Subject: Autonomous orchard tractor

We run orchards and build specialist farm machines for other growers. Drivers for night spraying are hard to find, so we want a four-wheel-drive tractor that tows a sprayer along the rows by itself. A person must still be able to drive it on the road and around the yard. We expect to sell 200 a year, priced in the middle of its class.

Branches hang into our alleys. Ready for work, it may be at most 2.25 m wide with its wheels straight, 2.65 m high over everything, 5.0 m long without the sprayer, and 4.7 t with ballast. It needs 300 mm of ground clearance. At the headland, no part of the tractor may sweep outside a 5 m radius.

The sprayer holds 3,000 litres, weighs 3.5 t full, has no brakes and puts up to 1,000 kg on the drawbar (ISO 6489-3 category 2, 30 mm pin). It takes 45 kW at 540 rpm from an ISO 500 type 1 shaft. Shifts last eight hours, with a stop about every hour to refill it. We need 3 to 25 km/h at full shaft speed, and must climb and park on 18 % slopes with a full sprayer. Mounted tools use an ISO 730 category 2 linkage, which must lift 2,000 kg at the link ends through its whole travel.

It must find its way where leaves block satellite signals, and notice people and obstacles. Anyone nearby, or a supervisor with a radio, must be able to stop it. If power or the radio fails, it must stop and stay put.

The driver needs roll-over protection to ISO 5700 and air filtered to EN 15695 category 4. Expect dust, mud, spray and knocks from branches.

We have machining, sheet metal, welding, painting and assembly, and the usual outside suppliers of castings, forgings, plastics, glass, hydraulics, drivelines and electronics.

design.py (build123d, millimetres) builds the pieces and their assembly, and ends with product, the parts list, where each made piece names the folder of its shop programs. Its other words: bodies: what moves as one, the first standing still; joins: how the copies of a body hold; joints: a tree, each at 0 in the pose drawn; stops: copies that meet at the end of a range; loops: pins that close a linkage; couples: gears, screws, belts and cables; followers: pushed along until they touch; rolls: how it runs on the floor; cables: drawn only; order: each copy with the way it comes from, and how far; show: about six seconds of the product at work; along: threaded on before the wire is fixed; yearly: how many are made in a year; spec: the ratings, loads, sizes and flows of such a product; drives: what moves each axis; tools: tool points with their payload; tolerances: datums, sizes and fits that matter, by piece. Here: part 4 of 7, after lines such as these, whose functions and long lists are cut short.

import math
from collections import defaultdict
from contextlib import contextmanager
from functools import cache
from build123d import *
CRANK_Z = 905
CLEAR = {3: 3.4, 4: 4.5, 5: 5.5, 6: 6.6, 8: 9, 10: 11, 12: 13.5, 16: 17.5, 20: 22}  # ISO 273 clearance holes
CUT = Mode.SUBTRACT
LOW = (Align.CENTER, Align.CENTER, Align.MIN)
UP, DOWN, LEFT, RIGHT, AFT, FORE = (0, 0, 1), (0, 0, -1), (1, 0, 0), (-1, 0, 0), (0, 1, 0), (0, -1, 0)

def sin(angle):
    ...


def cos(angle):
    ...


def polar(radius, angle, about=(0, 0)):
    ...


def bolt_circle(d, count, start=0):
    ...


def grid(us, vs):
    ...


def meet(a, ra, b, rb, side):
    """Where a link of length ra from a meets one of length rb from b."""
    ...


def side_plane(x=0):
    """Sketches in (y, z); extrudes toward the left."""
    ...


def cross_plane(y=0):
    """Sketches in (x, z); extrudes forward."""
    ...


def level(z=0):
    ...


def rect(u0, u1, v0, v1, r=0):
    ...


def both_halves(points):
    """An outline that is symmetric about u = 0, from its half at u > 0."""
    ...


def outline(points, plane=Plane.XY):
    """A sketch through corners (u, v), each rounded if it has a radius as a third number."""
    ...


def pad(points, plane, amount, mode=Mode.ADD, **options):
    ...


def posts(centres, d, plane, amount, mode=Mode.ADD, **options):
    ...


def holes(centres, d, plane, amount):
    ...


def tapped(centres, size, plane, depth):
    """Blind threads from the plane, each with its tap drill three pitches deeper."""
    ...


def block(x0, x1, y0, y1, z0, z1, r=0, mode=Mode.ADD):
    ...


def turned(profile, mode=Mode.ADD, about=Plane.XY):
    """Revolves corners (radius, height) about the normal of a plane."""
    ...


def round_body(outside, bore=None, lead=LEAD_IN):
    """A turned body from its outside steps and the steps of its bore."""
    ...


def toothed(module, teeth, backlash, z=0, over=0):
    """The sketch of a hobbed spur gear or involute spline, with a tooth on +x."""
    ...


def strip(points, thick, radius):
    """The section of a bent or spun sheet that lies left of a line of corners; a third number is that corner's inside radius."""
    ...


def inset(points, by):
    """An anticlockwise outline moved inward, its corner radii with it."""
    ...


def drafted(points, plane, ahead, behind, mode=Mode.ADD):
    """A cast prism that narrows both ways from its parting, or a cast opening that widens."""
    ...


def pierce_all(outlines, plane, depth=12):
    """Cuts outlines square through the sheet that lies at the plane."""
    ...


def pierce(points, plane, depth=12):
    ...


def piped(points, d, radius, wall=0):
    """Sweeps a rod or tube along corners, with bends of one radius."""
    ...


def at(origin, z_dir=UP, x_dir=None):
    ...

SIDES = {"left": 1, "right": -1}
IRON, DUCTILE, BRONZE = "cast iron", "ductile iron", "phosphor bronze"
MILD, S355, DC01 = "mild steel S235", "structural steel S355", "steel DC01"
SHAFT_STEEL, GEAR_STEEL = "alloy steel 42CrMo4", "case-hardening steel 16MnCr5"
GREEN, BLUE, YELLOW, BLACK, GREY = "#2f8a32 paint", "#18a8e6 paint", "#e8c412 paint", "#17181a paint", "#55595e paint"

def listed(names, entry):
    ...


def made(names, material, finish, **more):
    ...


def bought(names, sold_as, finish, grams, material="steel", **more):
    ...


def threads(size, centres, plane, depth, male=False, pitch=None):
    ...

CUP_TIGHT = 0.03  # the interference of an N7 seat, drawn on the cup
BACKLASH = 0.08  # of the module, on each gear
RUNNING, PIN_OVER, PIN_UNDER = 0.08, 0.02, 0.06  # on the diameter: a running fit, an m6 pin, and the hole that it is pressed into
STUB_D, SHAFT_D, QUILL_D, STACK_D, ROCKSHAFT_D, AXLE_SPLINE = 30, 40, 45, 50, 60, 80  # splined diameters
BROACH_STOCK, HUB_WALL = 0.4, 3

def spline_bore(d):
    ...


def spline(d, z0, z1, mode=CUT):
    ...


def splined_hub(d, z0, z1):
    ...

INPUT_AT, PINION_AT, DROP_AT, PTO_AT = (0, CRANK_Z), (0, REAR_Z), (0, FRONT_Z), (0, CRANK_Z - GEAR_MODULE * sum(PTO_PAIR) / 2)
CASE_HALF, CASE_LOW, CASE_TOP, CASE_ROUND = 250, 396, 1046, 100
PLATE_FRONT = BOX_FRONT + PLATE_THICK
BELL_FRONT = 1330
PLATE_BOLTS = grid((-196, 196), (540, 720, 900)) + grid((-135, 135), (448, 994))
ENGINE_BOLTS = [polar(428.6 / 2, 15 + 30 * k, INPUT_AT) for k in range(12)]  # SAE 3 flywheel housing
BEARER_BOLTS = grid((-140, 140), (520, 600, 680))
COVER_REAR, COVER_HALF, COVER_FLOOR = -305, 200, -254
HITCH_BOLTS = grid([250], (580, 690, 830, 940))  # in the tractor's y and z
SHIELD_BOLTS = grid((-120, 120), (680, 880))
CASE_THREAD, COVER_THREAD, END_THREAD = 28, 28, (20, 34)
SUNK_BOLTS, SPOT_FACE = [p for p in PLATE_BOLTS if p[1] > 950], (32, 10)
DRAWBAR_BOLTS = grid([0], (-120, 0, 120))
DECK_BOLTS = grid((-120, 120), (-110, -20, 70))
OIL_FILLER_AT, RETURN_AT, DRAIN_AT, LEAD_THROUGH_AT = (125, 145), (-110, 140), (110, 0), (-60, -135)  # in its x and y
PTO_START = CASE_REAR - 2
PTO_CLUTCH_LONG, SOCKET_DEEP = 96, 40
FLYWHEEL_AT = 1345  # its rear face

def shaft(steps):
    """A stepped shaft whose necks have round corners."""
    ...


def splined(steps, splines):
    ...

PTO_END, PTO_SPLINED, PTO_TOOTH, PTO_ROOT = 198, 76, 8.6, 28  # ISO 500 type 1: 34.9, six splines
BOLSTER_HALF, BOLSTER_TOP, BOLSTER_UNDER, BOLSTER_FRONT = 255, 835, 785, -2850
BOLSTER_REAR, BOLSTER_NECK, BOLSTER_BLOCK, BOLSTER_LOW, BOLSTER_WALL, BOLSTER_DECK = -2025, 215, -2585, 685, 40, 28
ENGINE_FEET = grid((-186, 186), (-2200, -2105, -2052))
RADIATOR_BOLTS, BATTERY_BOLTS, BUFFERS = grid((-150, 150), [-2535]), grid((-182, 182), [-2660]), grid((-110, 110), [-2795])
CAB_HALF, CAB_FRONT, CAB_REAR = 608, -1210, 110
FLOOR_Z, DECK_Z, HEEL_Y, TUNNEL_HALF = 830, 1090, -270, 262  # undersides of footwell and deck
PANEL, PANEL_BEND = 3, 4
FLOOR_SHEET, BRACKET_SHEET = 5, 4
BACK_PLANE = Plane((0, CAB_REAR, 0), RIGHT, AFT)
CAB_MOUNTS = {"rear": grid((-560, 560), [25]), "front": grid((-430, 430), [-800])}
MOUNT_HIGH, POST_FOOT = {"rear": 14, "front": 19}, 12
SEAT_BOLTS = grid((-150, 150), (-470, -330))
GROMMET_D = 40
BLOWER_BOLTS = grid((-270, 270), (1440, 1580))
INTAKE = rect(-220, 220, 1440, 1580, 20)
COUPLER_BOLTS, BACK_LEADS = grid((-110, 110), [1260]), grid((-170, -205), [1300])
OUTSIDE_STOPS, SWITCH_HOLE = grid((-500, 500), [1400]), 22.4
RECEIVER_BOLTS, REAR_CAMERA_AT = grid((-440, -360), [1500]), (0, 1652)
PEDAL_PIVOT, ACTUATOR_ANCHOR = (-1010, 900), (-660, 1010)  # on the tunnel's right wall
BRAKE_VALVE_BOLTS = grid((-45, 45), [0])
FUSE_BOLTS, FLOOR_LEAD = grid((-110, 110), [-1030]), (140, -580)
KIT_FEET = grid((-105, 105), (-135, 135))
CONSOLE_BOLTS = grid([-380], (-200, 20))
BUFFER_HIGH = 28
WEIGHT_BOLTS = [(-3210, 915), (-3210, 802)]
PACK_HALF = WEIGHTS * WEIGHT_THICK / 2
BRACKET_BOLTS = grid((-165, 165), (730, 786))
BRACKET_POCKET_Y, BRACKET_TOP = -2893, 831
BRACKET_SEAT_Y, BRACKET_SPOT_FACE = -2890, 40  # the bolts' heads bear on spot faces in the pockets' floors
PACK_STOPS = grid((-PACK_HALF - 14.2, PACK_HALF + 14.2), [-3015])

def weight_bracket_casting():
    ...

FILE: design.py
@made("Weight bracket", IRON, GREEN)
def make_weight_bracket():
    with BuildPart() as bracket:
        add(weight_bracket_casting())
        holes(BRACKET_BOLTS, CLEAR[20], cross_plane(BOLSTER_FRONT), 150)
        holes(BRACKET_BOLTS, BRACKET_SPOT_FACE, cross_plane(BRACKET_SEAT_Y), BRACKET_SEAT_Y - BRACKET_POCKET_Y)
        holes(PACK_STOPS, 16, level(840), -32)
    return bracket.part


SENSOR_Y, STAND_TOP = -3215, 1000
LIDAR_BOLTS = grid((-48, 48), (-48, 48))
LIDAR_HIGH, CAGE_HIGH, CAGE_D, CAGE_WALL = 84, 96, 10, 1.5


STAND_HALF, STAND_WIDE, STAND_BEND, STAND_HOLE = PACK_HALF + BRACKET_SHEET, 60, 8, 16.5
STAND_LEG = (WEIGHT_BOLTS[1][1] - 25, STAND_TOP - BRACKET_SHEET)


@made("Sensor stand", MILD, "#2c4a30 paint")
def make_sensor_stand():
    """Both tie bolts of the weights pass through its legs, and set its pitch."""
    with BuildPart() as stand:
        pad(strip(both_halves([(STAND_HALF, z) for z in STAND_LEG]), BRACKET_SHEET, STAND_BEND), cross_plane(SENSOR_Y), STAND_WIDE / 2, both=True)
        holes(WEIGHT_BOLTS, STAND_HOLE, side_plane(-STAND_HALF), 2 * STAND_HALF)
    return stand.part


@made("Lidar plate", MILD, "#2c4a30 paint")
def make_lidar_plate():
    with BuildPart() as plate:
        block(-72, 72, -66, 66, -BRACKET_SHEET, 0, 10)
        holes(LIDAR_BOLTS, CLEAR[6], level(), -BRACKET_SHEET)
    return plate.part


@bought("Lidar", "spinning lidar, 32 beams, 12 V 18 W, Ethernet, IP68", "aluminium", 520, "aluminium")
def make_lidar():
    with BuildPart() as lidar:
        block(-58, 58, -58, 58, 0, 12, 10)
        round_body([(88, 12, 30), (80, 30, 62), (88, 62, LIDAR_HIGH)], lead=2)
        holes(LIDAR_BOLTS, CLEAR[6], level(), 12)
        posts([(0, 21)], 14, cross_plane(40), -22)
    return lidar.part


@made("Cage post", "stainless steel 304", "stainless steel")
def make_cage_post():
    with BuildPart() as post:
        Cylinder(CAGE_D / 2, CAGE_HIGH, align=LOW)
        Hole(CAGE_D / 2 - CAGE_WALL)
    return post.part


@bought("Camera head", "stereo HDR camera head 12 V 8 W, Ethernet, IP67", "#24272e plastic", 1300, "aluminium", threads=threads(6, LIDAR_BOLTS, level(), 14))
def make_camera_head():
    with BuildPart() as head:
        block(-66, 66, -66, 66, 0, 58, 22)
        loft([outline(rect(-62, 62, -62, 62, 22), level(58)), outline(rect(-42, 42, -30, 58, 18), level(132))])
        fillet(head.edges().group_by(Axis.Z)[-1], 12)
        holes(grid((-28, 28), [30]), 24, cross_plane(-66), -4)
        holes(LIDAR_BOLTS, 6, level(), 14)
    return head.part


# ---------------------------------------------------------------- Engine and what serves it, in the tractor's frame

ENGINE_SOLD = "turbo diesel engine, 4 cylinders, 4.5 l, 81 kW at 2200 rpm, with SAE B pump drive, starter, alternator, refrigerant compressor, fan, filters and control unit"
BLOCK_REAR, BLOCK_FRONT = -1450, -2150
CYLINDERS = [BLOCK_REAR - 140 - 140 * k for k in range(4)]
PUMP_GEAR, PUMP_TRAIN = (4, 30), (1480, 1500)  # module and teeth of the three gears from the crankshaft to the pump, and their room ahead of the rear axle
IDLER_AT, PUMP_AT = ((k * math.prod(PUMP_GEAR), CRANK_Z) for k in (1, 2))
PUMP_FACE, PUMP_PILOT, PUMP_FLANGE, PUMP_BOLTS = 1530, 101.6, 14, grid([0], (-73, 73))  # SAE J744 B, two bolts
PUMP_PAD = Plane((PUMP_AT[0], -PUMP_FACE, PUMP_AT[1]), LEFT, FORE)
ENGINE_FOOT = 50
EXHAUST_BOLTS, CLEANER_BOLTS = grid((-60, 60), (-1720, -1480)), grid((-60, 60), (-2110, -1870))
HEAD_TOP, FAN_Z, PUMP_UNDER, PUMP_TOP = 1320, 1150, 855, 955
ENGINE_THREADS = threads(10, ENGINE_BOLTS, cross_plane(-BELL_FRONT), 22) + threads(12, PUMP_BOLTS, PUMP_PAD, -24) + threads(20, ENGINE_FEET, level(BOLSTER_TOP), ENGINE_FOOT) + threads(10, EXHAUST_BOLTS + CLEANER_BOLTS, level(HEAD_TOP), -20)


@bought("Engine", ENGINE_SOLD, "#1d2a20 paint", 470000, IRON, threads=ENGINE_THREADS)
def make_engine():
    crank = Plane((0, 0, CRANK_Z), LEFT, FORE)
    with BuildPart() as engine:
        turned([(190, BELL_FRONT + 6), (204.79, BELL_FRONT + 6), (204.79, BELL_FRONT), (229, BELL_FRONT), (229, -BLOCK_REAR, 30), (0, -BLOCK_REAR), (0, 1425), (190, 1425)], about=crank)
        pad(both_halves([(170, 845), (170, 960, 30), (125, 1040, 30), (125, 1250), (100, 1260), (95, HEAD_TOP, 15)]), cross_plane(BLOCK_REAR), 630)
        pad(both_halves([(105, 640, 25), (150, 780), (170, 790), (170, 845)]), cross_plane(BLOCK_REAR), 530)  # sump
        pad(both_halves([(135, BOLSTER_TOP), (125, 1250), (95, HEAD_TOP, 15)]), cross_plane(-2078), -2078 - BLOCK_FRONT)  # timing case
        block(2 - BOLSTER_NECK, BOLSTER_NECK - 2, -2225, BOLSTER_REAR, BOLSTER_TOP, BOLSTER_TOP + ENGINE_FOOT, 12)
        pad(rect(-180, 76, -92, 92, 55), PUMP_PAD, -75)  # gear case of the pump's drive
        posts([(-180, 1040)], 115, cross_plane(-1960), 170)  # compressor
        extrude([outline(rect(-140, 140, y - 10, y + 10, 6), level(1000)) for y in CYLINDERS], 150)  # ribs
        posts(grid(CYLINDERS, [1200]), 48, side_plane(), 175, both=True)
        posts(grid((-175, 175), [1200]), 66, cross_plane(CYLINDERS[0] + 40), 500)  # manifolds
        posts([(-190, 1262)], 110, cross_plane(-1810), 130)  # turbocharger
        posts([(-205, 880)], 110, cross_plane(BLOCK_REAR), 230)  # starter
        posts([(178, 1075)], 135, cross_plane(-1900), 170)  # alternator
        block(-290, -120, -1900, -1820, 1060, 1090, 20)  # filter head
        posts([(-248, -1860)], 84, level(1060), -135)
        posts([(-248, -1860)], 40, level(1090), 35)
        block(120, 165, -1800, -1560, 1010, 1140, 8)  # control unit
        pad([(-55, CRANK_Z - 30, 25), (55, CRANK_Z - 30, 25), (110, 1080, 40), (0, FAN_Z + 90, 50), (-110, 1080, 40)], cross_plane(BLOCK_FRONT), 40)  # belt guard
        posts([(0, FAN_Z)], 130, cross_plane(BLOCK_FRONT), 130)
        blades = [Plane((0, -2252, FAN_Z), (cos(360 * k / 7), 0, sin(360 * k / 7)), FORE) for k in range(7)]
        extrude([outline([(55, -25), (212, -55, 20), (212, 55, 20), (55, 25)], Plane(blade.location * Rot(25, 0, 0))) for blade in blades], 4)
        holes([(0, 0)], 90, crank.offset(1425), 700)
        holes([INPUT_AT, IDLER_AT, PUMP_AT], 130, cross_plane(-PUMP_TRAIN[0]), PUMP_TRAIN[1] - PUMP_TRAIN[0])
        holes([IDLER_AT, PUMP_AT], 45, cross_plane(18 - PUMP_TRAIN[0]), 58)
        holes([(0, 0)], PUMP_PILOT, PUMP_PAD, -10)
        holes(ENGINE_BOLTS, 10, cross_plane(-BELL_FRONT), 22)
        holes(ENGINE_FEET, 20, level(BOLSTER_TOP), ENGINE_FOOT)
        holes(PUMP_BOLTS, 12, PUMP_PAD, -24)
        holes(EXHAUST_BOLTS + CLEANER_BOLTS, 10, level(HEAD_TOP), -20)
    return engine.part


def engine_gear(journal, z0, z1):
    start, end = PUMP_TRAIN[0] + 0.1, PUMP_TRAIN[1] - 0.1
    round_body([(journal - RUNNING, z0, z1)])
    extrude(toothed(*PUMP_GEAR, BACKLASH * PUMP_GEAR[0], start), end - start, dir=UP)


@bought("Flywheel", ENGINE_SOLD, "steel", 75000)
def make_flywheel():  # with the crankshaft
    with BuildPart() as wheel:
        round_body([(110, FLYWHEEL_AT, 1365), (360, 1365, 1420)])
        engine_gear(90, 1410, 2120)
        splined_hub(STUB_D, FLYWHEEL_AT, FLYWHEEL_AT + SOCKET_DEEP + 0.2)
    return wheel.part


@bought("Engine gear", ENGINE_SOLD, "steel", 1900)
def make_engine_gear():
    ends = PUMP_TRAIN[0] - 17, PUMP_TRAIN[1] + 17
    with BuildPart() as gear:
        engine_gear(45, *ends)
        splined_hub(STUB_D, *ends)
    return gear.part


PUMP_SOLD = "tandem gear pump 25 + 70 l/min at 2200 rpm, SAE B flange, with filter, reliefs of 125 and 200 bar and an 18 bar pilot outlet"


@bought("Hydraulic pump", PUMP_SOLD, BLACK, 5700)
def make_hydraulic_pump():
    with BuildPart() as pump:
        pad(both_halves([(18, -90, 14), (62, 0, 50), (18, 90, 14)]), level(), PUMP_FLANGE)
        round_body([(PUMP_PILOT - 0.05, -9, 2)])
        block(-52, 52, PUMP_UNDER - CRANK_Z, PUMP_TOP - CRANK_Z, PUMP_FLANGE, 170, 16)
        holes([(0, 0)], 32, level(-9), 129)
        holes([(0, 0)], 50, level(40), 50)
        holes(PUMP_BOLTS, CLEAR[12], level(), PUMP_FLANGE)
    return pump.part


@bought("Pump shaft", PUMP_SOLD, "steel", 1400)
def make_pump_shaft():
    with BuildPart() as part:
        shaft([(STUB_D, -55, -10), (32 - RUNNING, -10, 40.1), (48, 40.1, 89.9), (32 - RUNNING, 89.9, 118)])
        spline(STUB_D, -55, -10)
    return part.part


@bought("Exhaust", "exhaust filter with lagged elbow and low tail pipe", "#2c2c30 paint", 38000, "stainless steel 304")
def make_exhaust():
    with BuildPart() as exhaust:
        posts([(-1600, 1425)], 200, side_plane(-190), 400)
        block(-80, 80, -1740, -1460, HEAD_TOP, HEAD_TOP + 10, 10)
        posts([(-1530, 1385)], 100, side_plane(-150), -60)
        piped([(-175, -1485, 1350), (-335, -1485, 1320), (-345, -1485, 1130)], 140, 110)
        piped([(-345, -1485, 1140), (-345, -1485, 480), (-600, -1440, 480)], 76, 120)  # blows out sideways between the wheels, ahead of the cab
        holes(EXHAUST_BOLTS, CLEAR[10], level(HEAD_TOP), 10)
    return exhaust.part


@bought("Air cleaner", "dry air cleaner 150 x 400 in a steel can, with bracket and outlet elbow", BLACK, 5600)
def make_air_cleaner():
    with BuildPart() as cleaner:
        posts([(-1990, 1400)], 150, side_plane(), 200, both=True)
        piped([(-165, -1990, 1350), (-165, -1990, 1270), (-165, -1940.2, 1270)], 58, 35)  # elbow to the turbocharger
        block(-80, 80, -2130, -1850, HEAD_TOP, HEAD_TOP + 10, 10)
        holes(CLEANER_BOLTS, CLEAR[10], level(HEAD_TOP), 10)
    return cleaner.part


@bought("Cooling pack", "radiator with shroud, oil cooler, charge cooler and condenser", "#3a3c40 paint", 42000, "aluminium")
def make_cooling_pack():
    with BuildPart() as pack:
        block(-232, 232, -2400, -2240, 880, 1390, 15)
        holes([(0, FAN_Z)], 446, cross_plane(-2240), 65)
        block(-215, 215, -2455, -2408, 880, 1340, 8)
        block(-205, 205, -2490, -2463, 880, 1290, 8)
        block(-175, 175, -2490, -2310, BOLSTER_TOP, 880)
        block(-175, 175, -2555, -2490, BOLSTER_TOP, BOLSTER_TOP + 10)
        holes(RADIATOR_BOLTS, CLEAR[10], level(BOLSTER_TOP), 10)
    return pack.part


BATTERY_HALF, BATTERY_HIGH = 157, 190


@bought("Battery", "lead-acid starter battery 12 V 80 Ah, size L4", "black plastic", 21000, "PP")
def make_battery():
    with BuildPart() as battery:
        block(-BATTERY_HALF, BATTERY_HALF, -87, 87, 0, BATTERY_HIGH, 6)
        chamfer(battery.edges().group_by(Axis.Z)[-1], 4)
        posts(grid((-125, 125), [55]), 18, level(BATTERY_HIGH), 18)
    return battery.part


@made("Battery strap", MILD, BLACK)
def make_battery_strap():
    with BuildPart() as strap:
        pad(strip(both_halves([(-200, 0), (-BATTERY_HALF - 0.3, 0), (-BATTERY_HALF - 0.3, BATTERY_HIGH)]), PANEL, PANEL_BEND), cross_plane(), 22, both=True)
        pad(strip(both_halves([(-87.2, BATTERY_HIGH - 35), (-87.2, BATTERY_HIGH)]), PANEL, PANEL_BEND), side_plane(), 22, both=True)
        holes([(x, 0) for x, _ in BATTERY_BOLTS], CLEAR[10], level(), PANEL)
    return strap.part


@bought("Hood buffer", "rubber buffer 40 x 28, stud M10", "black rubber", 70, "rubber NR", threads=threads(10, [(0, 0)], level(), -16, True))
def make_hood_buffer():
    with BuildPart() as buffer:
        round_body([(10, -16, 0), (40, 0, BUFFER_HIGH)])
    return buffer.part


# ---------------------------------------------------------------- Cab bearers and fuel tank

BEARER = 12
BEARER_TOP, REAR_BEARER = FLOOR_Z - MOUNT_HIGH["front"], DECK_Z - MOUNT_HIGH["rear"] - CASE_TOP
TANK_BOX = (275, 590, -1560, -860, 490, 785)
TRAY, STRAP, TRAY_TOP, TANK_PLAY = 4, 5, 645, 0.3
STRAPS_Y = (-1380, -1000)
FILLER_AT, PICK_UP_AT, FILLER_D, FILLER_HIGH = (480, -1480), (355, -1480), 50, 30
STRAP_PAD, PICK_UP_HIGH = 10, 22


@made("Rear cab bearer", S355, BLACK)
def make_rear_cab_bearer():
    """Each end bears 50 kN under its post; twice the tractor's weight on the roof puts 42 there."""
    x, y = LEAD_THROUGH_AT
    with BuildPart() as bearer:
        pad(both_halves([(260, -150, 30), (596, -30, 30), (596, 80, 30), (260, 110, 30)]), level(CASE_TOP), REAR_BEARER)
        pad(rect(x - 22, x + 22, y - 40, y + 22, 16), level(CASE_TOP), REAR_BEARER, CUT)
        holes(DECK_BOLTS, CLEAR[16], level(CASE_TOP), REAR_BEARER)
        holes(CAB_MOUNTS["rear"], 16, level(CASE_TOP), REAR_BEARER)
    return bearer.part


@made("Front cab bearer", S355, BLACK)
def make_front_cab_bearer():
    web = cross_plane(-PLATE_FRONT)
    with BuildPart() as bearer:
        pad(strip([(-PLATE_FRONT, 480), (-PLATE_FRONT, BEARER_TOP), (-PLATE_FRONT - 115, BEARER_TOP)], BEARER, 26), side_plane(), 600, both=True)
        pad(both_halves([(230, 900), (230, 702, 20)]), web, 130, CUT)
        pierce(both_halves([(78, 470), (78, 644, 14)]), web, 20)
        holes([c for c in PLATE_BOLTS if 480 < c[1] < 700], SPOT_FACE[0], web, BEARER)
        holes(BEARER_BOLTS, CLEAR[16], web, BEARER)
        holes(CAB_MOUNTS["front"], CLEAR[16], level(BEARER_TOP), -BEARER)
    return bearer.part


TRAY_BOLTS = grid(STRAPS_Y, [560])
TRAY_SIDES = (TANK_BOX[0] - TANK_PLAY - TRAY, TANK_BOX[1] + TANK_PLAY + TRAY)


@made("Tank tray", MILD, BLACK)
def make_tank_tray():
    x0, x1, y0, y1, z0, _ = TANK_BOX
    trough = lambda a, b: [(b + TANK_PLAY, TRAY_TOP), (b + TANK_PLAY, z0), (a - TANK_PLAY, z0), (a - TANK_PLAY, TRAY_TOP)]
    with BuildPart() as tray:
        pad(strip(trough(x0, x1), TRAY, 5), cross_plane(-PLATE_FRONT - BEARER), -PLATE_FRONT - BEARER - y0 - 10)
        pierce(rect(x0 + 34, x1 - 34, y1 - 10, 0), level(z0))
        pad(strip(trough(y0, y1), TRAY, 5), side_plane(x0 + 40), x1 - x0 - 80)
        holes(TRAY_BOLTS, CLEAR[8], side_plane(x0 - 10), x1 - x0 + 20)
    return tray.part


TANK_WALL = 6


@cache
def tank_form(wall):
    x0, x1, y0, y1, z0, z1 = TANK_BOX
    half = (z1 - z0) / 2 - wall
    with BuildPart() as form:
        drafted(inset(rect(x0, x1, y0, y1, 50), wall), level((z0 + z1) / 2), half, half)
        fillet(form.edges().group_by(Axis.Z)[0] + form.edges().group_by(Axis.Z)[-1], 30 - wall)
        turned([(0, -10), (49, -10), (49, -wall), (40 - wall, -wall, 3 + wall), (39 - wall, FILLER_HIGH - wall, 8 - wall), (0, FILLER_HIGH - wall)], about=Plane((*FILLER_AT, z1)))
    return form.part


@made("Fuel tank", "HDPE", "black plastic")
def make_fuel_tank():
    with BuildPart() as tank:
        add(tank_form(0))
        add(tank_form(TANK_WALL), mode=CUT)
        holes([FILLER_AT], FILLER_D, level(TANK_BOX[5] + FILLER_HIGH), -TANK_WALL)
        holes([PICK_UP_AT], FILLER_D, level(TANK_BOX[5]), -TANK_WALL)
    return tank.part


@bought("Fuel cap", "vented expanding fuel cap for a 50 opening", "#2f8a32 plastic", 140, "rubber NBR")
def make_fuel_cap():
    with BuildPart() as cap:
        round_body([(50.3, -14, 0), (88, 0, 26)], lead=2)
    return cap.part


@bought("Fuel pick-up", "fuel feed and return pipes in an expanding plug for a 50 opening", "black plastic", 220, "rubber NBR")
def make_fuel_pick_up():
    with BuildPart() as pick_up:
        round_body([(16, TANK_BOX[4] - TANK_BOX[5] + 18, -14), (50.3, -14, 0), (70, 0, PICK_UP_HIGH)], lead=2)
    return pick_up.part


@made("Strap pad", MILD, BLACK)
def make_strap_pad():
    with BuildPart() as plate:
        block(-20, 20, -20, 20, 0, STRAP_PAD, 4)
        Hole(4)
    return plate.part


@made("Tank strap", MILD, BLACK)
def make_tank_strap():
    x0, x1, z1 = TRAY_SIDES[0] - STRAP_PAD, TRAY_SIDES[1] + STRAP_PAD, TANK_BOX[5]
    with BuildPart() as strap:
        pad(strip([(x0, 540), (x0, z1), (x1, z1), (x1, 540)], STRAP, 12), cross_plane(), 20, both=True)
        holes([(0, TRAY_BOLTS[0][1])], CLEAR[8], side_plane(x0 - 5), x1 - x0 + 10)
    return strap.part


# ---------------------------------------------------------------- Hitch, ISO 730 category 2

ROCKSHAFT_AT, LINK_PIVOT = (285, 1080), (285, 485)
# The links end 610 behind the take-off shaft, and rise from 225 to 970.
LIFT_ARM, RAM_PIN, LOWER_LINK, ROD_PIN, LIFT_ROD = 280, 140, 725, 320, 605
LIFTED, LIFT_RANGE = 10, (-22, 52)  # the lift arms' angle as drawn, and its ends
HITCH_PLATE, ROD_EYE, LINK_SPAN = 25, 13, 825
# Each link's balls: bore, ball, its width, and the race's diameter and width. They let its end swing out 70, over an implement's pin.
LINK_BALLS = {"Pivot": (50, 66, 35, 75, 28), "Hitch": (28.7, 56, 45, 66, 25)}
CHEEK = COVER_HALF + HITCH_PLATE
PIVOT_BALL_X, HITCH_BALL_X = CHEEK + 0.4 + LINK_BALLS["Pivot"][2] / 2, (LINK_SPAN + LINK_BALLS["Hitch"][2]) / 2
LINK_STEP, SWAY_BLOCK = 48, 50  # the step puts the lift rod's eye on the line between the link's balls, so that the lift doesn't twist it
ARM_SPACER = LINK_BALLS["Pivot"][2] - HITCH_PLATE
ARM_PLANE, LAND_PLANE = CHEEK + 0.4 + ARM_SPACER, PIVOT_BALL_X - HITCH_PLATE / 2 + LINK_STEP
ARM_SENSOR = 210
ROD_PLANE = ARM_PLANE + HITCH_PLATE + 0.4
ARM_TIP, RAM_TOP = polar(LIFT_ARM, LIFTED, ROCKSHAFT_AT), polar(RAM_PIN, LIFTED, ROCKSHAFT_AT)
ROD_FOOT = meet(LINK_PIVOT, ROD_PIN, ARM_TIP, LIFT_ROD, -1)
ROCKSHAFT_HALF = ARM_PLANE + HITCH_PLATE
ARM_SPLINE, NECK_58 = 58, 53
ROCKSHAFT_NECK = (ARM_PLANE - 17, ARM_PLANE - 3)  # the spline reaches under the arm's spacer, and centres it
ROCKSHAFT_END = [(NECK_58, *ROCKSHAFT_NECK), (ARM_SPLINE, ROCKSHAFT_NECK[1], ROCKSHAFT_HALF)]
ROCKSHAFT = ([*[(d, -z1, -z0) for d, z0, z1 in ROCKSHAFT_END[::-1]], (ROCKSHAFT_D, -ROCKSHAFT_NECK[0], ROCKSHAFT_NECK[0]), *ROCKSHAFT_END], (0, 4))
HITCH_PIN, HITCH_SEAT, HITCH_EYE, LINK_HALF, ROCKSHAFT_BUSH = 50, 40, 42, 55, 65
HITCH_JOURNAL = HITCH_PIN - 0.4
DRAFT_HALF = ROD_PLANE + HITCH_PLATE + 0.4
DRAFT_SHAFT = [(HITCH_JOURNAL, -DRAFT_HALF, -COVER_HALF), (56, -COVER_HALF, COVER_HALF), (HITCH_JOURNAL, COVER_HALF, DRAFT_HALF)]
DRAWBAR_PIN_Y, DRAWBAR_TOP, DRAWBAR_THICK = 756, CASE_LOW, 50  # ISO 6489-3: the pin lies 356 behind the end of the take-off shaft
DRAWBAR_EYE = 33  # ISO 6489-3 category 2, for a pin of 30
SPRAYER_SOLD = "trailed orchard sprayer 3000 l, empty"


# An implement's side load presses one link against its sway block: 8 kN bend it at 325 MPa there, and at 445 beside the rod's pin.
SWAY_RADII, SWAY_ANGLES = (225, 265), (-18, 40)


def sway_arc(radius, over, corner):
    """Corners along an arc about the links' pivot, so many degrees longer at each end than the sway block."""
    low, high = SWAY_ANGLES[0] - over, SWAY_ANGLES[1] + over
    return [(*polar(radius, low, LINK_PIVOT), corner), (*polar(radius / cos((high - low) / 2), (low + high) / 2, LINK_PIVOT), radius - 30), (*polar(radius, high, LINK_PIVOT), corner)]


@made("Sway block", S355, GREEN)
def make_sway_block():
    with BuildPart() as sway:
        pad(sway_arc(SWAY_RADII[1], 0, 8) + sway_arc(SWAY_RADII[0], 0, 8)[::-1], level(), SWAY_BLOCK)
    return sway.part


@made("Hitch plate", S355, GREEN)
def make_hitch_plate():
    with BuildPart() as plate:
        pad([(208, 428, 30), (400, 428, 100), *sway_arc(SWAY_RADII[1] + 8, 3, 10), (320, 740, 60), (320, 960, 200), (350, 1140, 55), (208, 1140, 55)], level(), HITCH_PLATE)
        holes(HITCH_BOLTS, CLEAR[20], level(), HITCH_PLATE)
        holes([ROCKSHAFT_AT], ROCKSHAFT_BUSH, level(), HITCH_PLATE)
        holes([LINK_PIVOT], HITCH_PIN, level(), HITCH_PLATE)
    return plate.part


@made("Rockshaft", SHAFT_STEEL, "steel")
def make_rockshaft():
    steps, splines = ROCKSHAFT
    with BuildPart() as rockshaft:
        shaft(steps)
        for s in SIDES.values():
            tapped([(0, 0)], END_THREAD[0], level(s * ROCKSHAFT_HALF), -s * END_THREAD[1])
        splined(steps, splines)
    return rockshaft.part


@made("Draft shaft", SHAFT_STEEL, "steel")
def make_draft_shaft():
    with BuildPart() as bar:
        round_body(DRAFT_SHAFT)
        for s in SIDES.values():
            tapped([(0, 0)], END_THREAD[0], level(s * DRAFT_HALF), -s * END_THREAD[1])
    return bar.part


@made("Hitch pin", SHAFT_STEEL, "steel")
def make_hitch_pin():
    """From its shoulder, which a bolt and washer draw against the arm or link."""
    journal = HITCH_PLATE + 0.8
    with BuildPart() as pin:
        round_body([(64, -journal - 8, -journal), (HITCH_JOURNAL, -journal, 0), (HITCH_SEAT - 0.25, 0, HITCH_PLATE - 1)])
        tapped([(0, 0)], END_THREAD[0], level(HITCH_PLATE - 1), -END_THREAD[1])
    return pin.part


@made("Arm spacer", S355, "zinc steel")
def make_arm_spacer():
    with BuildPart() as spacer:
        Cylinder(45, ARM_SPACER, align=LOW)
        Hole(ARM_SPLINE / 2 + 0.25)
    return spacer.part


ARM_BORE = spline_bore(ARM_SPLINE) - BROACH_STOCK


def lift_arm_plate():
    with BuildPart() as arm:
        pad([(-52, -54, 48), (LIFT_ARM + HITCH_EYE, -HITCH_EYE, 40), (LIFT_ARM + HITCH_EYE, HITCH_EYE, 40), (-52, 54, 48)], level(), HITCH_PLATE)
        Hole(ARM_BORE / 2)
        holes([(RAM_PIN, 0), (LIFT_ARM, 0)], HITCH_SEAT, level(), HITCH_PLATE)
        holes([(ARM_SENSOR, 0)], 10, level(), HITCH_PLATE)
    return arm.part


@made("Lift arm", SHAFT_STEEL, BLACK)
def make_lift_arm():
    with BuildPart() as arm:
        add(lift_arm_plate())
        splined_hub(ARM_SPLINE, 0, HITCH_PLATE)
    return arm.part


@bought("Angle sensor", "gyroscopic angle sensor, CAN, 12 V, stud M10", "black plastic", 300, "PA6-GF30", threads=threads(10, [(0, 0)], level(), -16, True))
def make_angle_sensor():
    with BuildPart() as sensor:
        round_body([(10, -16, 0), (30, 0, 13)], lead=0.5)
        block(-48, 48, -32, 32, 12, 52, 6)
    return sensor.part


@bought("Lift rod", "turnbuckle lift rod, category 2, 560 to 680 between ball eyes for 50 pins, with lock nut", "zinc steel", 5200)
def make_lift_rod():
    """It levels the implement."""
    foot = Vector(LIFT_ROD, 0, LAND_PLANE - ARM_PLANE)
    eyes, along, long = Plane((0, 0, 0), foot, foot.cross(Vector(AFT))), Plane((0, 0, 0), AFT, foot), foot.length
    with BuildPart() as rod:
        posts([(0, 0), (long, 0)], 2 * HITCH_EYE, eyes, ROD_EYE / 2, both=True)
        turned([(0, 44), (6, 44), (13, 75), (13, 170), (21, 170), (21, long - 170), (13, long - 170), (13, long - 130), (6, long - 95), (0, long - 95)], about=along)
        pad(bolt_circle(41 / cos(30), 6), along.offset(152), 16)
        for start, end in ((0, 80), (long - 135, long)):
            pad(rect(start, end, -16, 16), eyes, ROD_EYE / 2, both=True)
        with Locations((0, 0, 0), foot):
            Cylinder(30, HITCH_PLATE)
            Cylinder(HITCH_PIN / 2, HITCH_PLATE, mode=CUT)
    return rod.part


RACE_SHOULDER, SHOULDER_BORE = 3, 60  # inboard of the hitch ball's race, which the implement's side load draws against it
LINK_CRANK = HITCH_BALL_X - PIVOT_BALL_X - RACE_SHOULDER
LINK_EYES = {"Pivot": (0, 0, HITCH_PLATE / 2), "Hitch": (LOWER_LINK, 0, LINK_CRANK + RACE_SHOULDER + HITCH_PLATE / 2)}


@made("Lower link", SHAFT_STEEL, BLACK)
def make_lower_link():
    line = [(-LINK_HALF, 0), (95, 0), (225, LINK_STEP), (410, LINK_STEP), (620, LINK_CRANK), (LOWER_LINK + LINK_HALF, LINK_CRANK)]
    with BuildPart() as link:
        pad(strip(line, HITCH_PLATE, 75), cross_plane(), LINK_HALF, both=True)
        pad(rect(-LINK_HALF, LOWER_LINK + LINK_HALF, -LINK_HALF, LINK_HALF, LINK_HALF - 2), level(-5), 300, Mode.INTERSECT)
        holes([(ROD_PIN, 0)], HITCH_SEAT, level(), 300)
        holes([(LOWER_LINK, 0)], SHOULDER_BORE, level(), 300)
        for end, (x, y, z) in LINK_EYES.items():
            holes([(x, y)], LINK_BALLS[end][3], level(z - HITCH_PLATE / 2), HITCH_PLATE)
    return link.part


BALLS_SOLD = {"Pivot": "sealed maintenance-free spherical plain bearing GE 50, 50 x 75 x 35", "Hitch": "lower link ball in its race, ISO 730 category 2, 28.7 x 66 x 45"}


def ball_entry(name):
    return {"bought": BALLS_SOLD[name.split()[0]], "finish": "ground steel", "material": "bearing steel 100Cr6"}


@listed([f"{end} ball race" for end in LINK_BALLS], ball_entry)
def make_ball_race(end):
    _, ball, _, d, wide = LINK_BALLS[end]
    with BuildPart() as race:
        round_body([(d + CUP_TIGHT, -wide / 2, wide / 2)])
        Sphere(ball / 2 + 0.05, mode=CUT)
    return race.part


@listed([f"{end} ball" for end in LINK_BALLS], ball_entry)
def make_ball(end):
    bore, d, wide, _, _ = LINK_BALLS[end]
    with BuildPart() as ball:
        Sphere(d / 2)
        Cylinder(d, wide, mode=Mode.INTERSECT)
        Hole(bore / 2)
    return ball.part


LIFT_SOLD = "single-acting lift cylinder 63/35 x 170, eyes for 50 pins, 200 bar"
LIFT_PORT = (212, 47)
LIFT_BARREL = (170, 432)
LIFT_NECK, LIFT_RAM = 124, 325  # from the eye to the round rod, and to the piston's far face


@bought("Lift cylinder", LIFT_SOLD, BLACK, 6500)
def make_lift_cylinder():
    with BuildPart() as barrel:
        Cylinder(HITCH_EYE, HITCH_PLATE)
        block(0, LIFT_BARREL[0], -20, 20, -HITCH_PLATE / 2, HITCH_PLATE / 2)
        posts([(0, 0)], 74, side_plane(LIFT_BARREL[0]), LIFT_BARREL[1] - LIFT_BARREL[0])
        posts([(LIFT_PORT[0], 0)], 24, cross_plane(), -LIFT_PORT[1])
        holes([(0, 0)], 63, side_plane(200), LIFT_BARREL[1] - 220)
        holes([(0, 0)], 35, side_plane(LIFT_BARREL[1]), -21)
        Hole(HITCH_PIN / 2)
    return barrel.part


@bought("Lift ram", LIFT_SOLD, "chrome", 3300)
def make_lift_ram():
    with BuildPart() as ram:
        Cylinder(HITCH_EYE, HITCH_PLATE)
        block(-LIFT_NECK, 0, -16, 16, -HITCH_PLATE / 2, HITCH_PLATE / 2)
        posts([(0, 0)], 35 - RUNNING, side_plane(-LIFT_NECK), LIFT_NECK - LIFT_RAM)
        posts([(0, 0)], 63 - RUNNING, side_plane(-LIFT_RAM), 25)
        Hole(HITCH_PIN / 2)
    return ram.part


@made("Drawbar", S355, BLACK)
def make_drawbar():
    with BuildPart() as bar:
        pad(both_halves([(65, -170, 20), (65, 300, 300), (42, DRAWBAR_PIN_Y + 48, 38)]), level(), -DRAWBAR_THICK)
        holes(DRAWBAR_BOLTS, CLEAR[20], level(), -DRAWBAR_THICK)
        holes([(0, DRAWBAR_PIN_Y)], DRAWBAR_EYE, level(), -DRAWBAR_THICK)
    return bar.part


@bought("Drawbar pin", SPRAYER_SOLD, "zinc steel", 900, prop=True)
def make_drawbar_pin():
    with BuildPart() as pin:
        round_body([(30.3, -125, 0), (48, 0, 16)], lead=2)
    return pin.part


SHIELD_WIDE, SHIELD_OVER, SHIELD_UNDER, SHIELD_BEHIND = 290, 125, 70, 85  # ISO 500-1 master shield, type 1: inside, over and under the shaft's axis, and behind its end
SHIELD_PLATE, SHIELD_TOP, TOP_LINK_D = 12, PTO_AT[1] + SHIELD_OVER + FLOOR_SHEET, 56
SHIELD_Y = SHIELD_PLATE - COVER_REAR
TOP_LINK_GAP = 41  # between the welded lugs: 1.4 of end play for the link's eye
TOP_LINK_AT, TOP_LINK = (SHIELD_Y + 50, SHIELD_TOP + TOP_LINK_D / 2), 678  # set for an upright mast of 610
TOP_LINK_EYE = 25.7  # ISO 730 category 2, for the implement's upper pin


@made("Shield plate", S355, BLACK)
def make_shield_plate():
    with BuildPart() as plate:
        pad(rect(-158, 158, 640, SHIELD_TOP + 95, 20), level(), SHIELD_PLATE)
        holes(SHIELD_BOLTS, CLEAR[16], level(), SHIELD_PLATE)
        holes([PTO_AT], 80, level(), SHIELD_PLATE)
    return plate.part


@made("PTO shield", MILD, BLACK)
def make_pto_shield():
    half, end = SHIELD_WIDE / 2 + FLOOR_SHEET, PTO_END - PTO_START + SHIELD_BEHIND
    with BuildPart() as shield:
        pad(strip(both_halves([(half, PTO_AT[1] - SHIELD_UNDER), (half, SHIELD_TOP)]), FLOOR_SHEET, 8), cross_plane(SHIELD_Y), SHIELD_Y - end)
    return shield.part


@made("Top link lug", S355, BLACK)
def make_top_link_lug():
    with BuildPart() as lug:
        pad([(SHIELD_Y, SHIELD_TOP), (SHIELD_Y + 85, SHIELD_TOP), (SHIELD_Y + 85, SHIELD_TOP + 58, 25), (SHIELD_Y, SHIELD_TOP + 88)], side_plane(), SHIELD_PLATE)
        holes([TOP_LINK_AT], 25.4, side_plane(), SHIELD_PLATE)
    return lug.part


@bought("Top link", "turnbuckle top link, category 2, 600 to 850 between eyes", "zinc steel", 6500)
def make_top_link():
    with BuildPart() as link:
        posts([(0, 0), (TOP_LINK, 0)], 52, level(), 19.8, both=True)
        posts([(0, 0)], 30, side_plane(), TOP_LINK)
        posts([(0, 0)], TOP_LINK_D, side_plane(85), TOP_LINK - 170)
        holes([(0, 0)], 25.1, level(-20), 40)
        holes([(TOP_LINK, 0)], TOP_LINK_EYE, level(-20), 40)
    return link.part


@bought("Remote valve", "hitch valve and two-spool remote valve, CAN, with four ISO 7241 A 12.5 couplers", BLACK, 7000, threads=threads(8, COUPLER_BOLTS, BACK_PLANE, 16))
def make_remote_valve():
    with BuildPart() as valve:
        pad(rect(-130, 130, 1210, 1310, 10), BACK_PLANE, 70)
        posts(grid((-90, -30, 30, 90), [1260]), 38, BACK_PLANE, 115)
        holes(COUPLER_BOLTS, 8, BACK_PLANE, 16)
    return valve.part

# ---------------------------------------------------------------- In the cab

TUNNEL_TOP = DECK_Z + 5
FUSE_TOP = TUNNEL_TOP + 80
DASH_HALF, DASH_LEAN = 190, 30
DASH_LINE = [(-960, TUNNEL_TOP), (-960, 1440), polar(270, 180 - DASH_LEAN, (-960, 1440))]
DASH_PLANE = Plane((0, *polar(110, 180 - DASH_LEAN, DASH_LINE[1])), LEFT, (0, sin(DASH_LEAN), cos(DASH_LEAN)))
COLUMN_BOLTS, STOP_BUTTON_AT, KEY_AT = bolt_circle(120, 4, 45), (-135, 40), (135, 40)
COLUMN_HIGH = 170
COLUMN_SOLD = "hydrostatic steering unit 125 cm3 with column and 380 wheel"


@made("Dash", MILD, BLACK)
def make_dash():
    with BuildPart() as dash:
        pad(strip(DASH_LINE, PANEL, PANEL_BEND), side_plane(), DASH_HALF, both=True)
        for centres, d in (([(0, 0)], 92), (COLUMN_BOLTS, CLEAR[8]), ([STOP_BUTTON_AT, KEY_AT], SWITCH_HOLE)):
            holes(centres, d, DASH_PLANE, -PANEL)
    return dash.part


@bought("Steering unit", COLUMN_SOLD, BLACK, 7500)
def make_steering_unit():
    with BuildPart() as unit:
        round_body([(90, -130, 0), (146, 0, 8), (56, 8, COLUMN_HIGH)])
        holes([(0, 0)], 22, level(COLUMN_HIGH), -120)
        holes([(0, 0)], 34, level(50), 10)
        holes(COLUMN_BOLTS, CLEAR[8], level(), 8)
    return unit.part


@bought("Steering wheel", COLUMN_SOLD, "black plastic", 1900, "PP")
def make_steering_wheel():
    with BuildPart() as wheel:
        round_body([(32, 50.1, 59.9), (22 - RUNNING, 59.9, COLUMN_HIGH + 1), (84, COLUMN_HIGH + 1, COLUMN_HIGH + 45)])
        with Locations((0, 0, COLUMN_HIGH + 32)):
            Torus(175, 15)
            with PolarLocations(105, 3, 90):
                Box(140, 34, 12)
    return wheel.part


def panel_switch(head):
    with BuildPart() as switch:
        round_body([(22, -45, 0), (30, 0, 14), head])
    return switch.part


@bought("Stop button", "sealed mushroom emergency stop switch, latching, 12 V 10 A, two break contacts", "#d01818 plastic", 70, "PA6", threads=threads(22, [(0, 0)], level(), -45, True, 1))
def make_stop_button():
    return panel_switch((40, 14, 32))


@bought("Key switch", "key switch 22 mm, 12 V 15 A, off, manual, automatic", "black plastic", 60, "PA6", threads=threads(22, [(0, 0)], level(), -45, True, 1))
def make_key_switch():
    return panel_switch((12, 14, 34))


@bought("Switch nut", "panel nut M22 x 1", "zinc steel", 9, threads=threads(22, [(0, 0)], level(), 5, pitch=1))
def make_switch_nut():
    with BuildPart() as nut:
        pad(bolt_circle(27 / cos(30), 6), level(), 5)
        Hole(11)
    return nut.part


@bought("Fuse box", "fuse and relay box 12 V 100 A, 16 ways, with CAN gateway", "black plastic", 1400, "PA6", threads=threads(6, FUSE_BOLTS, level(TUNNEL_TOP), 14))
def make_fuse_box():
    with BuildPart() as box:
        block(-150, 150, -1075, -985, TUNNEL_TOP, FUSE_TOP, 8)
        holes(FUSE_BOLTS, 6, level(TUNNEL_TOP), 14)
    return box.part


@bought("Seat", "low suspension seat with seat switch and retracting lap belt", "#d8b416 plastic", 24000, "PP")
def make_seat():
    with BuildPart() as chair:
        pad([(-680, 1150, 20), (-190, 1150, 30), (-110, 1690, 35), (-195, 1700, 35), (-275, 1235, 50), (-680, 1250, 40)], side_plane(), 235, both=True)
        fillet(chair.edges().group_by(Axis.X)[0] + chair.edges().group_by(Axis.X)[-1], 15)
        block(225, 275, -330, -260, 1185, 1260, 10)  # the belt's reel and its buckle
        block(-255, -225, -320, -280, 1180, 1310, 6)
        block(-120, 120, -520, -290, TUNNEL_TOP, 1152, 15)
        block(-175, 175, -500, -300, TUNNEL_TOP, TUNNEL_TOP + 6, 15)
        holes(SEAT_BOLTS, CLEAR[10], level(TUNNEL_TOP), 6)
    return chair.part


@bought("Side console", "armrest console with gear, range, hitch and throttle levers, CAN", "black plastic", 3500, "ABS", threads=threads(6, CONSOLE_BOLTS, level(TUNNEL_TOP), 14))
def make_side_console():
    with BuildPart() as console:
        pad([(-245, TUNNEL_TOP), (45, TUNNEL_TOP), (45, 1330, 30), (-245, 1290, 30)], side_plane(-450), 140)
        for x, y in grid((-410, -350), (-200, -110)):
            posts([(x, y)], 10, level(1280), 110)
            with Locations((x, y, 1395)):
                Sphere(18)
        holes(CONSOLE_BOLTS, 6, level(TUNNEL_TOP), 14)
    return console.part


@bought("Pressuriser", "cab pressuriser with particle filter and evaporator, 12 V 20 A", "black plastic", 14000, "ABS", threads=threads(8, BLOWER_BOLTS, BACK_PLANE.offset(-PANEL), -16))
def make_pressuriser():
    with BuildPart() as blower:
        pad(rect(-300, 300, 1410, 1610, 25), BACK_PLANE.offset(-PANEL), -170)
        posts(grid((-240, 240), [20]), 80, level(1610), 25)
        holes(grid((-240, 240), [20]), 70, level(1635), -120)
        pad(INTAKE, BACK_PLANE.offset(-PANEL), -130, CUT)
        holes(BLOWER_BOLTS, 8, BACK_PLANE.offset(-PANEL), -16)
    return blower.part


FILTER_FLANGE = 4


@bought("Intake filter", "cab air intake with carbon filter, EN 15695 category 4, 120 m3/h, with gasket", "black plastic", 4200, "ABS")
def make_intake_filter():
    with BuildPart() as case:
        pad(rect(-290, 290, 1420, 1600, 15), BACK_PLANE, FILTER_FLANGE)
        pad(inset(INTAKE, -12), BACK_PLANE, 80)
        pad(INTAKE, BACK_PLANE, 74, CUT)
        pierce_all([rect(x - 14, x + 14, CAB_REAR + 15, CAB_REAR + 70, 5) for x in range(-180, 181, 40)], level(1435), 15)  # air enters from below
        holes(BLOWER_BOLTS, CLEAR[8], BACK_PLANE, FILTER_FLANGE)
    return case.part


# The brake's parts: x is the tractor's y from the pedal's pivot, y is down, z runs right from the tunnel wall.
BRAKE = at((-TUNNEL_HALF - 5, *PEDAL_PIVOT), RIGHT)
PEDAL_TRAVEL, PEDAL_Z, PEDAL_THICK = 24, 44.3, 12
PEDAL_PIN = (25, -125)
ANCHOR_PIN = (ACTUATOR_ANCHOR[0] - PEDAL_PIVOT[0], PEDAL_PIVOT[1] - ACTUATOR_ANCHOR[1])
ACTUATOR_EYE, LOST_MOTION = 20, 56
BRAKE_VALVE_SOLD = "brake valve: two-stage master cylinder with its own reservoir, oil boost and sprung rotary spindle; it brakes without the pump too"
ACTUATOR_SOLD = "electric linear actuator 12 V 10 A, 600 N, 110 mm/s, stroke 75"


@bought("Brake valve", BRAKE_VALVE_SOLD, BLACK, 2600, threads=threads(8, BRAKE_VALVE_BOLTS, level(), 16))
def make_brake_valve():
    with BuildPart() as valve:
        block(-62, 62, -36, 36, 0, 44, 14)
        holes([(0, 0)], 24, level(44), -34)
        holes([(0, 0)], 34, level(10), 10)
        holes(BRAKE_VALVE_BOLTS, 8, level(), 16)
    return valve.part


@bought("Brake spindle", BRAKE_VALVE_SOLD, "steel", 220, threads=threads(12, [(0, 0)], level(PEDAL_Z + PEDAL_THICK - 1), 16, True))
def make_brake_spindle():
    with BuildPart() as spindle:
        round_body([(32, 10.1, 19.9), (24 - RUNNING, 19.9, PEDAL_Z), (12, PEDAL_Z, PEDAL_Z + PEDAL_THICK + 15)], lead=0.5)
        block(-6.9, 6.9, -6.9, 6.9, PEDAL_Z, PEDAL_Z + PEDAL_THICK - 1, 1)
    return spindle.part


@made("Brake pedal", S355, BLACK)
def make_brake_pedal():
    with BuildPart() as pedal:
        pad([(-26, 24, 20), (24, 24, 20), (48, -130, 80), (50, -225), (18, -225, 8)], level(), PEDAL_THICK)
        block(-7.1, 7.1, -7.1, 7.1, 0, PEDAL_THICK, mode=CUT)
        holes([PEDAL_PIN], 8, level(), PEDAL_THICK)
    return pedal.part


@made("Pedal pad", MILD, BLACK)
def make_pedal_pad():
    with BuildPart() as tread:
        block(-35, 35, -45, 45, 0, 5, 10)
    return tread.part


POST_THREAD = (8, 14)


@made("Actuator post", S355, BLACK)
def make_actuator_post():
    with BuildPart() as post:
        round_body([(28, 0, PEDAL_Z + PEDAL_THICK)])
        tapped([(0, 0)], POST_THREAD[0], level(PEDAL_Z + PEDAL_THICK), -POST_THREAD[1])
    return post.part


@bought("Brake actuator", ACTUATOR_SOLD, "aluminium", 1500, "aluminium")
def make_brake_actuator():
    with BuildPart() as case:
        block(-14, 30, -14, 14, -ACTUATOR_EYE / 2, ACTUATOR_EYE / 2, 10)
        block(22, 62, -68, 22, -22, 22, 10)
        posts([(0, 0)], 38, side_plane(30), 215)
        posts([(-44, 0)], 42, side_plane(30), 130)
        holes([(0, 0)], 20, side_plane(245), -205)
        Hole(5)
    return case.part


@bought("Brake actuator rod", ACTUATOR_SOLD, "chrome", 350)
def make_brake_actuator_rod():
    """The end of its slotted eye pushes the pedal's pin; under the driver's foot the pin runs free along the slot."""
    with BuildPart() as rod:
        with BuildSketch(Pos(LOST_MOTION / 2, 0)):
            SlotCenterToCenter(LOST_MOTION, 26)
            SlotCenterToCenter(LOST_MOTION, 10, mode=CUT)
        extrude(amount=ACTUATOR_EYE / 2, both=True)
        posts([(0, 0)], 20 - RUNNING, side_plane(-8), -242)
    return rod.part


# ---------------------------------------------------------------- Autonomy kit

KIT_HALF, KIT_HIGH, KIT_SHEET, DAMPER = (120, 150), 120, 2, 15
BOARD_AT, BOARD_SIZE, BOARD_STANDS = (-5, -85), (130, 80), 10
BOARD_HOLES = grid((-60, 60), (-35, 35))
VALVE_TERMINALS, SUPPLY_TERMINAL, CAN_TERMINAL = grid(range(-44, 45, 22), [-33]), (-42, 32), (42, 32)
COMPUTER_BOLTS, RELAY_BOLTS = grid((-92, 92), [75]), grid((-50, 50), [-15])
KIT_GLANDS, KIT_BACK_GLANDS = grid((-80, -40, 0, 40, 80), [70]), grid((-40, 40), [98])
KIT_VENTS = range(-90, 91, 15)  # cab air enters at the back and leaves over the computer's fins
LID_SCREWS = grid((-KIT_HALF[0] - 14, KIT_HALF[0] + 14), (-110, 110))


@made("Kit box", "aluminium 5052-H32", "#b9bcc0 paint")
def make_kit_box():
    x, y = KIT_HALF
    with BuildPart() as box:
        pad(strip(both_halves([(-x - 24, KIT_HIGH - KIT_SHEET), (-x, KIT_HIGH - KIT_SHEET), (-x, 0)]), KIT_SHEET, 2), cross_plane(), y - 4.5, both=True)
        pad(strip(both_halves([(-y, KIT_HIGH), (-y, 0)]), KIT_SHEET, 2), side_plane(), x - 4.5, both=True)
        holes(KIT_FEET, CLEAR[6], level(), KIT_SHEET)
        holes(COMPUTER_BOLTS + RELAY_BOLTS, CLEAR[4], level(), KIT_SHEET)
        holes([(BOARD_AT[0] + u, BOARD_AT[1] + v) for u, v in BOARD_HOLES], CLEAR[3], level(), KIT_SHEET)
        holes(LID_SCREWS, CLEAR[4], level(KIT_HIGH), -KIT_SHEET)
        holes(KIT_GLANDS, 26, cross_plane(-y), -KIT_SHEET)
        holes(KIT_BACK_GLANDS, 26, cross_plane(y), KIT_SHEET)
        pierce_all([rect(u - 3, u + 3, 15, 75, 2) for u in KIT_VENTS], cross_plane(y))
    return box.part


@made("Kit lid", "aluminium 5052-H32", "#b9bcc0 paint")
def make_kit_lid():
    with BuildPart() as lid:
        block(-KIT_HALF[0] - 24, KIT_HALF[0] + 24, -KIT_HALF[1], KIT_HALF[1], 0, KIT_SHEET, 5)
        holes(LID_SCREWS, CLEAR[4], level(), KIT_SHEET)
        pierce_all([rect(u - 3, u + 3, 35, 115, 2) for u in KIT_VENTS], level())
    return lid.part


@made("Valve driver board", "FR4", "green")
def make_valve_driver_board():
    with BuildPart() as board:
        Box(*BOARD_SIZE, 1.6, align=LOW)
        holes(BOARD_HOLES, 3.2, level(), 1.6)
    return board.part


@bought("Board standoff", "hexagon standoff M3 x 10, tapped through", "brass", 2, "brass", threads=threads(3, [(0, 0)], level(), BOARD_STANDS))
def make_board_standoff():
    with BuildPart() as standoff:
        pad(bolt_circle(5.5 / cos(30), 6), level(), BOARD_STANDS)
        Hole(1.5)
    return standoff.part


@bought("Computer", "fanless GPU computer with RTK receiver, inertial unit, modem and radio, 9 to 36 V, 60 W", "#30343a paint", 2400, "aluminium", threads=threads(4, COMPUTER_BOLTS, level(), 10))
def make_computer():
    with BuildPart() as computer:
        block(-100, 100, 20, 125, 0, 55, 5)
        for x in range(-90, 91, 15):
            block(x - 1.5, x + 1.5, 24, 121, 55, 75)
        holes(COMPUTER_BOLTS, 4, level(), 10)
    return computer.part


@bought("Safety relay", "two-channel safety relay 12 V, 30 A contacts, with fuse holder", "#e0b400 plastic", 260, "PA6", threads=threads(4, RELAY_BOLTS, level(), 10))
def make_safety_relay():
    with BuildPart() as relay:
        block(-58, 58, -32, 2, 0, 45, 3)
        holes(RELAY_BOLTS, 4, level(), 10)
    return relay.part


def grommet(hole, sheet, bore, lip=3):
    with BuildPart() as ring:
        round_body([(hole + lip, -3, 0), (hole, 0, sheet), (hole + 8, sheet, sheet + 3)], [(bore, -3, sheet + 3)])
    return ring.part


@bought("Firewall grommet", "rubber grommet for a 40 hole", "black rubber", 12, "rubber EPDM")
def make_firewall_grommet():
    return grommet(GROMMET_D, PANEL, 30)


@bought("Floor grommet", "rubber grommet for a 26 hole in 5 plate", "black rubber", 6, "rubber EPDM")
def make_floor_grommet():
    return grommet(26, 5, 18)


@bought("Kit grommet", "rubber grommet for a 26 hole", "black rubber", 5, "rubber EPDM")
def make_kit_grommet():
    return grommet(26, KIT_SHEET, 18)


@bought("Small grommet", "rubber grommet for an 11 hole", "black rubber", 2, "rubber EPDM")
def make_small_grommet():
    return grommet(CLEAR[10], PANEL, 5.5, 1.6)


@bought("Cable gland", "cable gland M10, long thread, for 4 to 6 cable", "blackened steel", 16, "brass", threads=threads(10, [(0, 0)], level(), -14, True))
def make_cable_gland():
    with BuildPart() as gland:
        round_body([(10, -14, 0), (13, 0, 15)])
        pad(bolt_circle(14 / cos(30), 6), level(), 10)
        Hole(2.6)
    return gland.part


VALVE_BOLTS = grid((80, 180), [1330])


@bought("Steering valve", "proportional steering valve with pressure transducer, 12 V, 2 coils of 0.9 A", "zinc steel", 4800, threads=threads(8, VALVE_BOLTS, cross_plane(CAB_FRONT), 16))
def make_steering_valve():
    with BuildPart() as valve:
        pad(rect(65, 195, 1290, 1370, 5), cross_plane(CAB_FRONT), 80)
        posts(grid((100, 160), [CAB_FRONT - 45]), 42, level(1370), 60)
        holes(VALVE_BOLTS, 8, cross_plane(CAB_FRONT), 16)
    return valve.part


@bought("Stop receiver", "radio emergency stop receiver, 12 V, two break contacts that also open when the signal is lost", "#e0b400 plastic", 400, "PA6", threads=threads(6, RECEIVER_BOLTS, BACK_PLANE.offset(-PANEL), -12))
def make_stop_receiver():
    with BuildPart() as receiver:
        pad(rect(-455, -345, 1460, 1540, 8), BACK_PLANE.offset(-PANEL), -40)
        holes(RECEIVER_BOLTS, 6, BACK_PLANE.offset(-PANEL), -12)
    return receiver.part


@bought("Rear camera", "HDR fisheye camera, 190 degrees, 12 V 3 W, Ethernet, IP67, hollow stud M12", "#24272e plastic", 180, "aluminium", threads=threads(12, [(0, 0)], level(), -18, True))
def make_rear_camera():  # watches the rear wheels, hitch and drawbar
    with BuildPart() as camera:
        turned([(0, -18), (6, -18), (6, 0), (24, 0), (24, 85, 4), (14, 85), (14, 98, 12), (0, 98)])
    return camera.part


@bought("Whip aerial", "whip aerial 150, stud M12", "black plastic", 60, "brass", threads=threads(12, [(0, 0)], level(), -17, True))
def make_whip_aerial():
    with BuildPart() as aerial:
        round_body([(12, -17, 0), (24, 0, 14), (7, 14, 150)], lead=0.5)
    return aerial.part


@bought("Satellite aerial", "flat RTK satellite aerial 140, stud M12", "#d8d8d4 plastic", 320, "ASA", threads=threads(12, [(0, 0)], level(), -17, True))
def make_satellite_aerial():
    with BuildPart() as aerial:
        turned([(0, -17), (6, -17), (6, 0), (70, 0), (66, 20, 12), (0, 22)])
    return aerial.part


# ---------------------------------------------------------------- The towed sprayer, from the drawbar pin

SPRAYER_YAW = -6.5
SPRAYER_AXLE, SPRAYER_WHEEL, SPRAYER_HALF_TRACK = 4300, 405, 680
TANK_RADIUS, TANK_Z, TANK_FRONT, TANK_REAR = 560, 960, 1750, 4700


@bought("Sprayer tank", SPRAYER_SOLD, "stainless steel", 190000, "stainless steel 304", prop=True)
def make_sprayer_tank():
    along = Plane((0, 0, TANK_Z), LEFT, AFT)
    with BuildPart() as tank:
        turned([(0, TANK_FRONT - 110), (TANK_RADIUS, TANK_FRONT, 140), (TANK_RADIUS, TANK_REAR, 140), (0, TANK_REAR + 110)], about=along)
        for y in (2050, 2850, 3720, 3900, 4330):
            turned(rect(TANK_RADIUS - 5, TANK_RADIUS + 10, y, y + 60), about=along)
        posts([(0, 3300)], 340, level(TANK_Z + TANK_RADIUS - 60), 75)
    return tank.part


@bought("Sprayer frame", SPRAYER_SOLD, "#4a4845 paint", 230000, prop=True)
def make_sprayer_frame():
    low = DRAWBAR_TOP - DRAWBAR_THICK
    with BuildPart() as frame:
        pad(both_halves([(50, -45, 30), (50, 1000), (420, 1650), (420, TANK_REAR)]), level(low - 22), DRAWBAR_THICK + 44)
        pad(rect(-330, 330, 1800, TANK_REAR - 100, 20), level(), 600, CUT)
        block(-60, 60, -50, 75, low - 2, DRAWBAR_TOP, mode=CUT)
        holes([(0, 0)], 30.4, level(), 600)
        for y in (2000, 2860, 3660, 4500):
            pad(both_halves([(420, low), (470, 640)]), cross_plane(y), 80)
        block(-520, 520, SPRAYER_AXLE - 50, SPRAYER_AXLE + 50, SPRAYER_WHEEL - 60, SPRAYER_WHEEL + 50)
        posts([(SPRAYER_AXLE, SPRAYER_WHEEL)], 60, side_plane(), SPRAYER_HALF_TRACK + 61, both=True)
        for s in SIDES.values():
            posts([(SPRAYER_AXLE, SPRAYER_WHEEL)], 84, side_plane(s * (SPRAYER_HALF_TRACK + 60.3)), s * 25)
        block(-590, -400, 2440, 2460, low - 12, low + 30)  # the level gauge's ladder
        block(-590, -500, 2440, 2460, low + 30, 1080)
        pierce_all([rect(-578, -512, z, z + 50) for z in range(560, 1060, 65)], cross_plane(2450))
        add(make_sprayer_tank(), mode=CUT)
    return frame.part


@bought("Sprayer wheel", SPRAYER_SOLD, "#232221 rubber", 40000, "rubber NR")
def make_sprayer_wheel():
    r = SPRAYER_WHEEL
    with BuildPart() as wheel:
        turned([(30.05, -159.7), (70, -159.7), (70, -20), (200, -20), (210, -120), (300, -150, 90), (r, -130, 55), (r, 130, 55), (300, 150, 90), (210, 120), (200, 30), (70, 30), (70, 60), (30.05, 60)])
        for z in (-72, -24, 24, 72):
            turned(rect(r - 12, r + 1, z - 5, z + 5), CUT)
    return wheel.part


# ---------------------------------------------------------------- Putting it together: each copy's place, body, joins and step

PLACES, BODIES = defaultdict(list), defaultdict(list, chassis=[])
JOINS, JOINTS, COUPLES, FOLLOWERS, LOOPS, STOPS, DRIVES = [], [], [], [], [], [], []
BENCH = [([], "chassis")]  # the order of assembly, and above it the groups that are being built aside
ANYWHERE = Location()


def way_of(place, local=UP):
    return tuple((place * Pos(local)).position - place.position)


def enter(piece, places, body=None, **joins):
    """Names the copies and gives them their body; press=..., weld=... and so on name what they are joined to."""
    names = []
    for place in places if isinstance(places, list) else [places]:
        PLACES[piece].append(place)
        names.append(f"{piece}-{len(PLACES[piece])}")
    BODIES[body or BENCH[-1][1]] += names
    JOINS.extend([name, other, kind] for kind, others in joins.items() for name in names for other in ([others] if isinstance(others, str) else others))
    return names


def put(names, way, travel):
    BENCH[-1][0].append({"put": names, **({"path": way} if isinstance(way, list) else {"from": way, "travel": travel})})


def fit(piece, places=ANYWHERE, way=UP, travel=150, body=None, **joins):
    names = enter(piece, places, body, **joins)
    put(names, way, travel)
    return names[0]


def unit(parts, way=UP, travel=150):
    """The parts (piece, place, body) of one bought unit, in one step."""
    names = [name for part in parts for name in enter(*part)]
    put(names, way, travel)
    return names


@contextmanager
def aside(name, way, travel=300, body=None):
    BENCH.append(([], body or BENCH[-1][1]))
    yield
    steps = BENCH.pop()[0]
    BENCH[-1][0].append({"group": name, "steps": steps})
    put([f"@{name}"], way, travel)
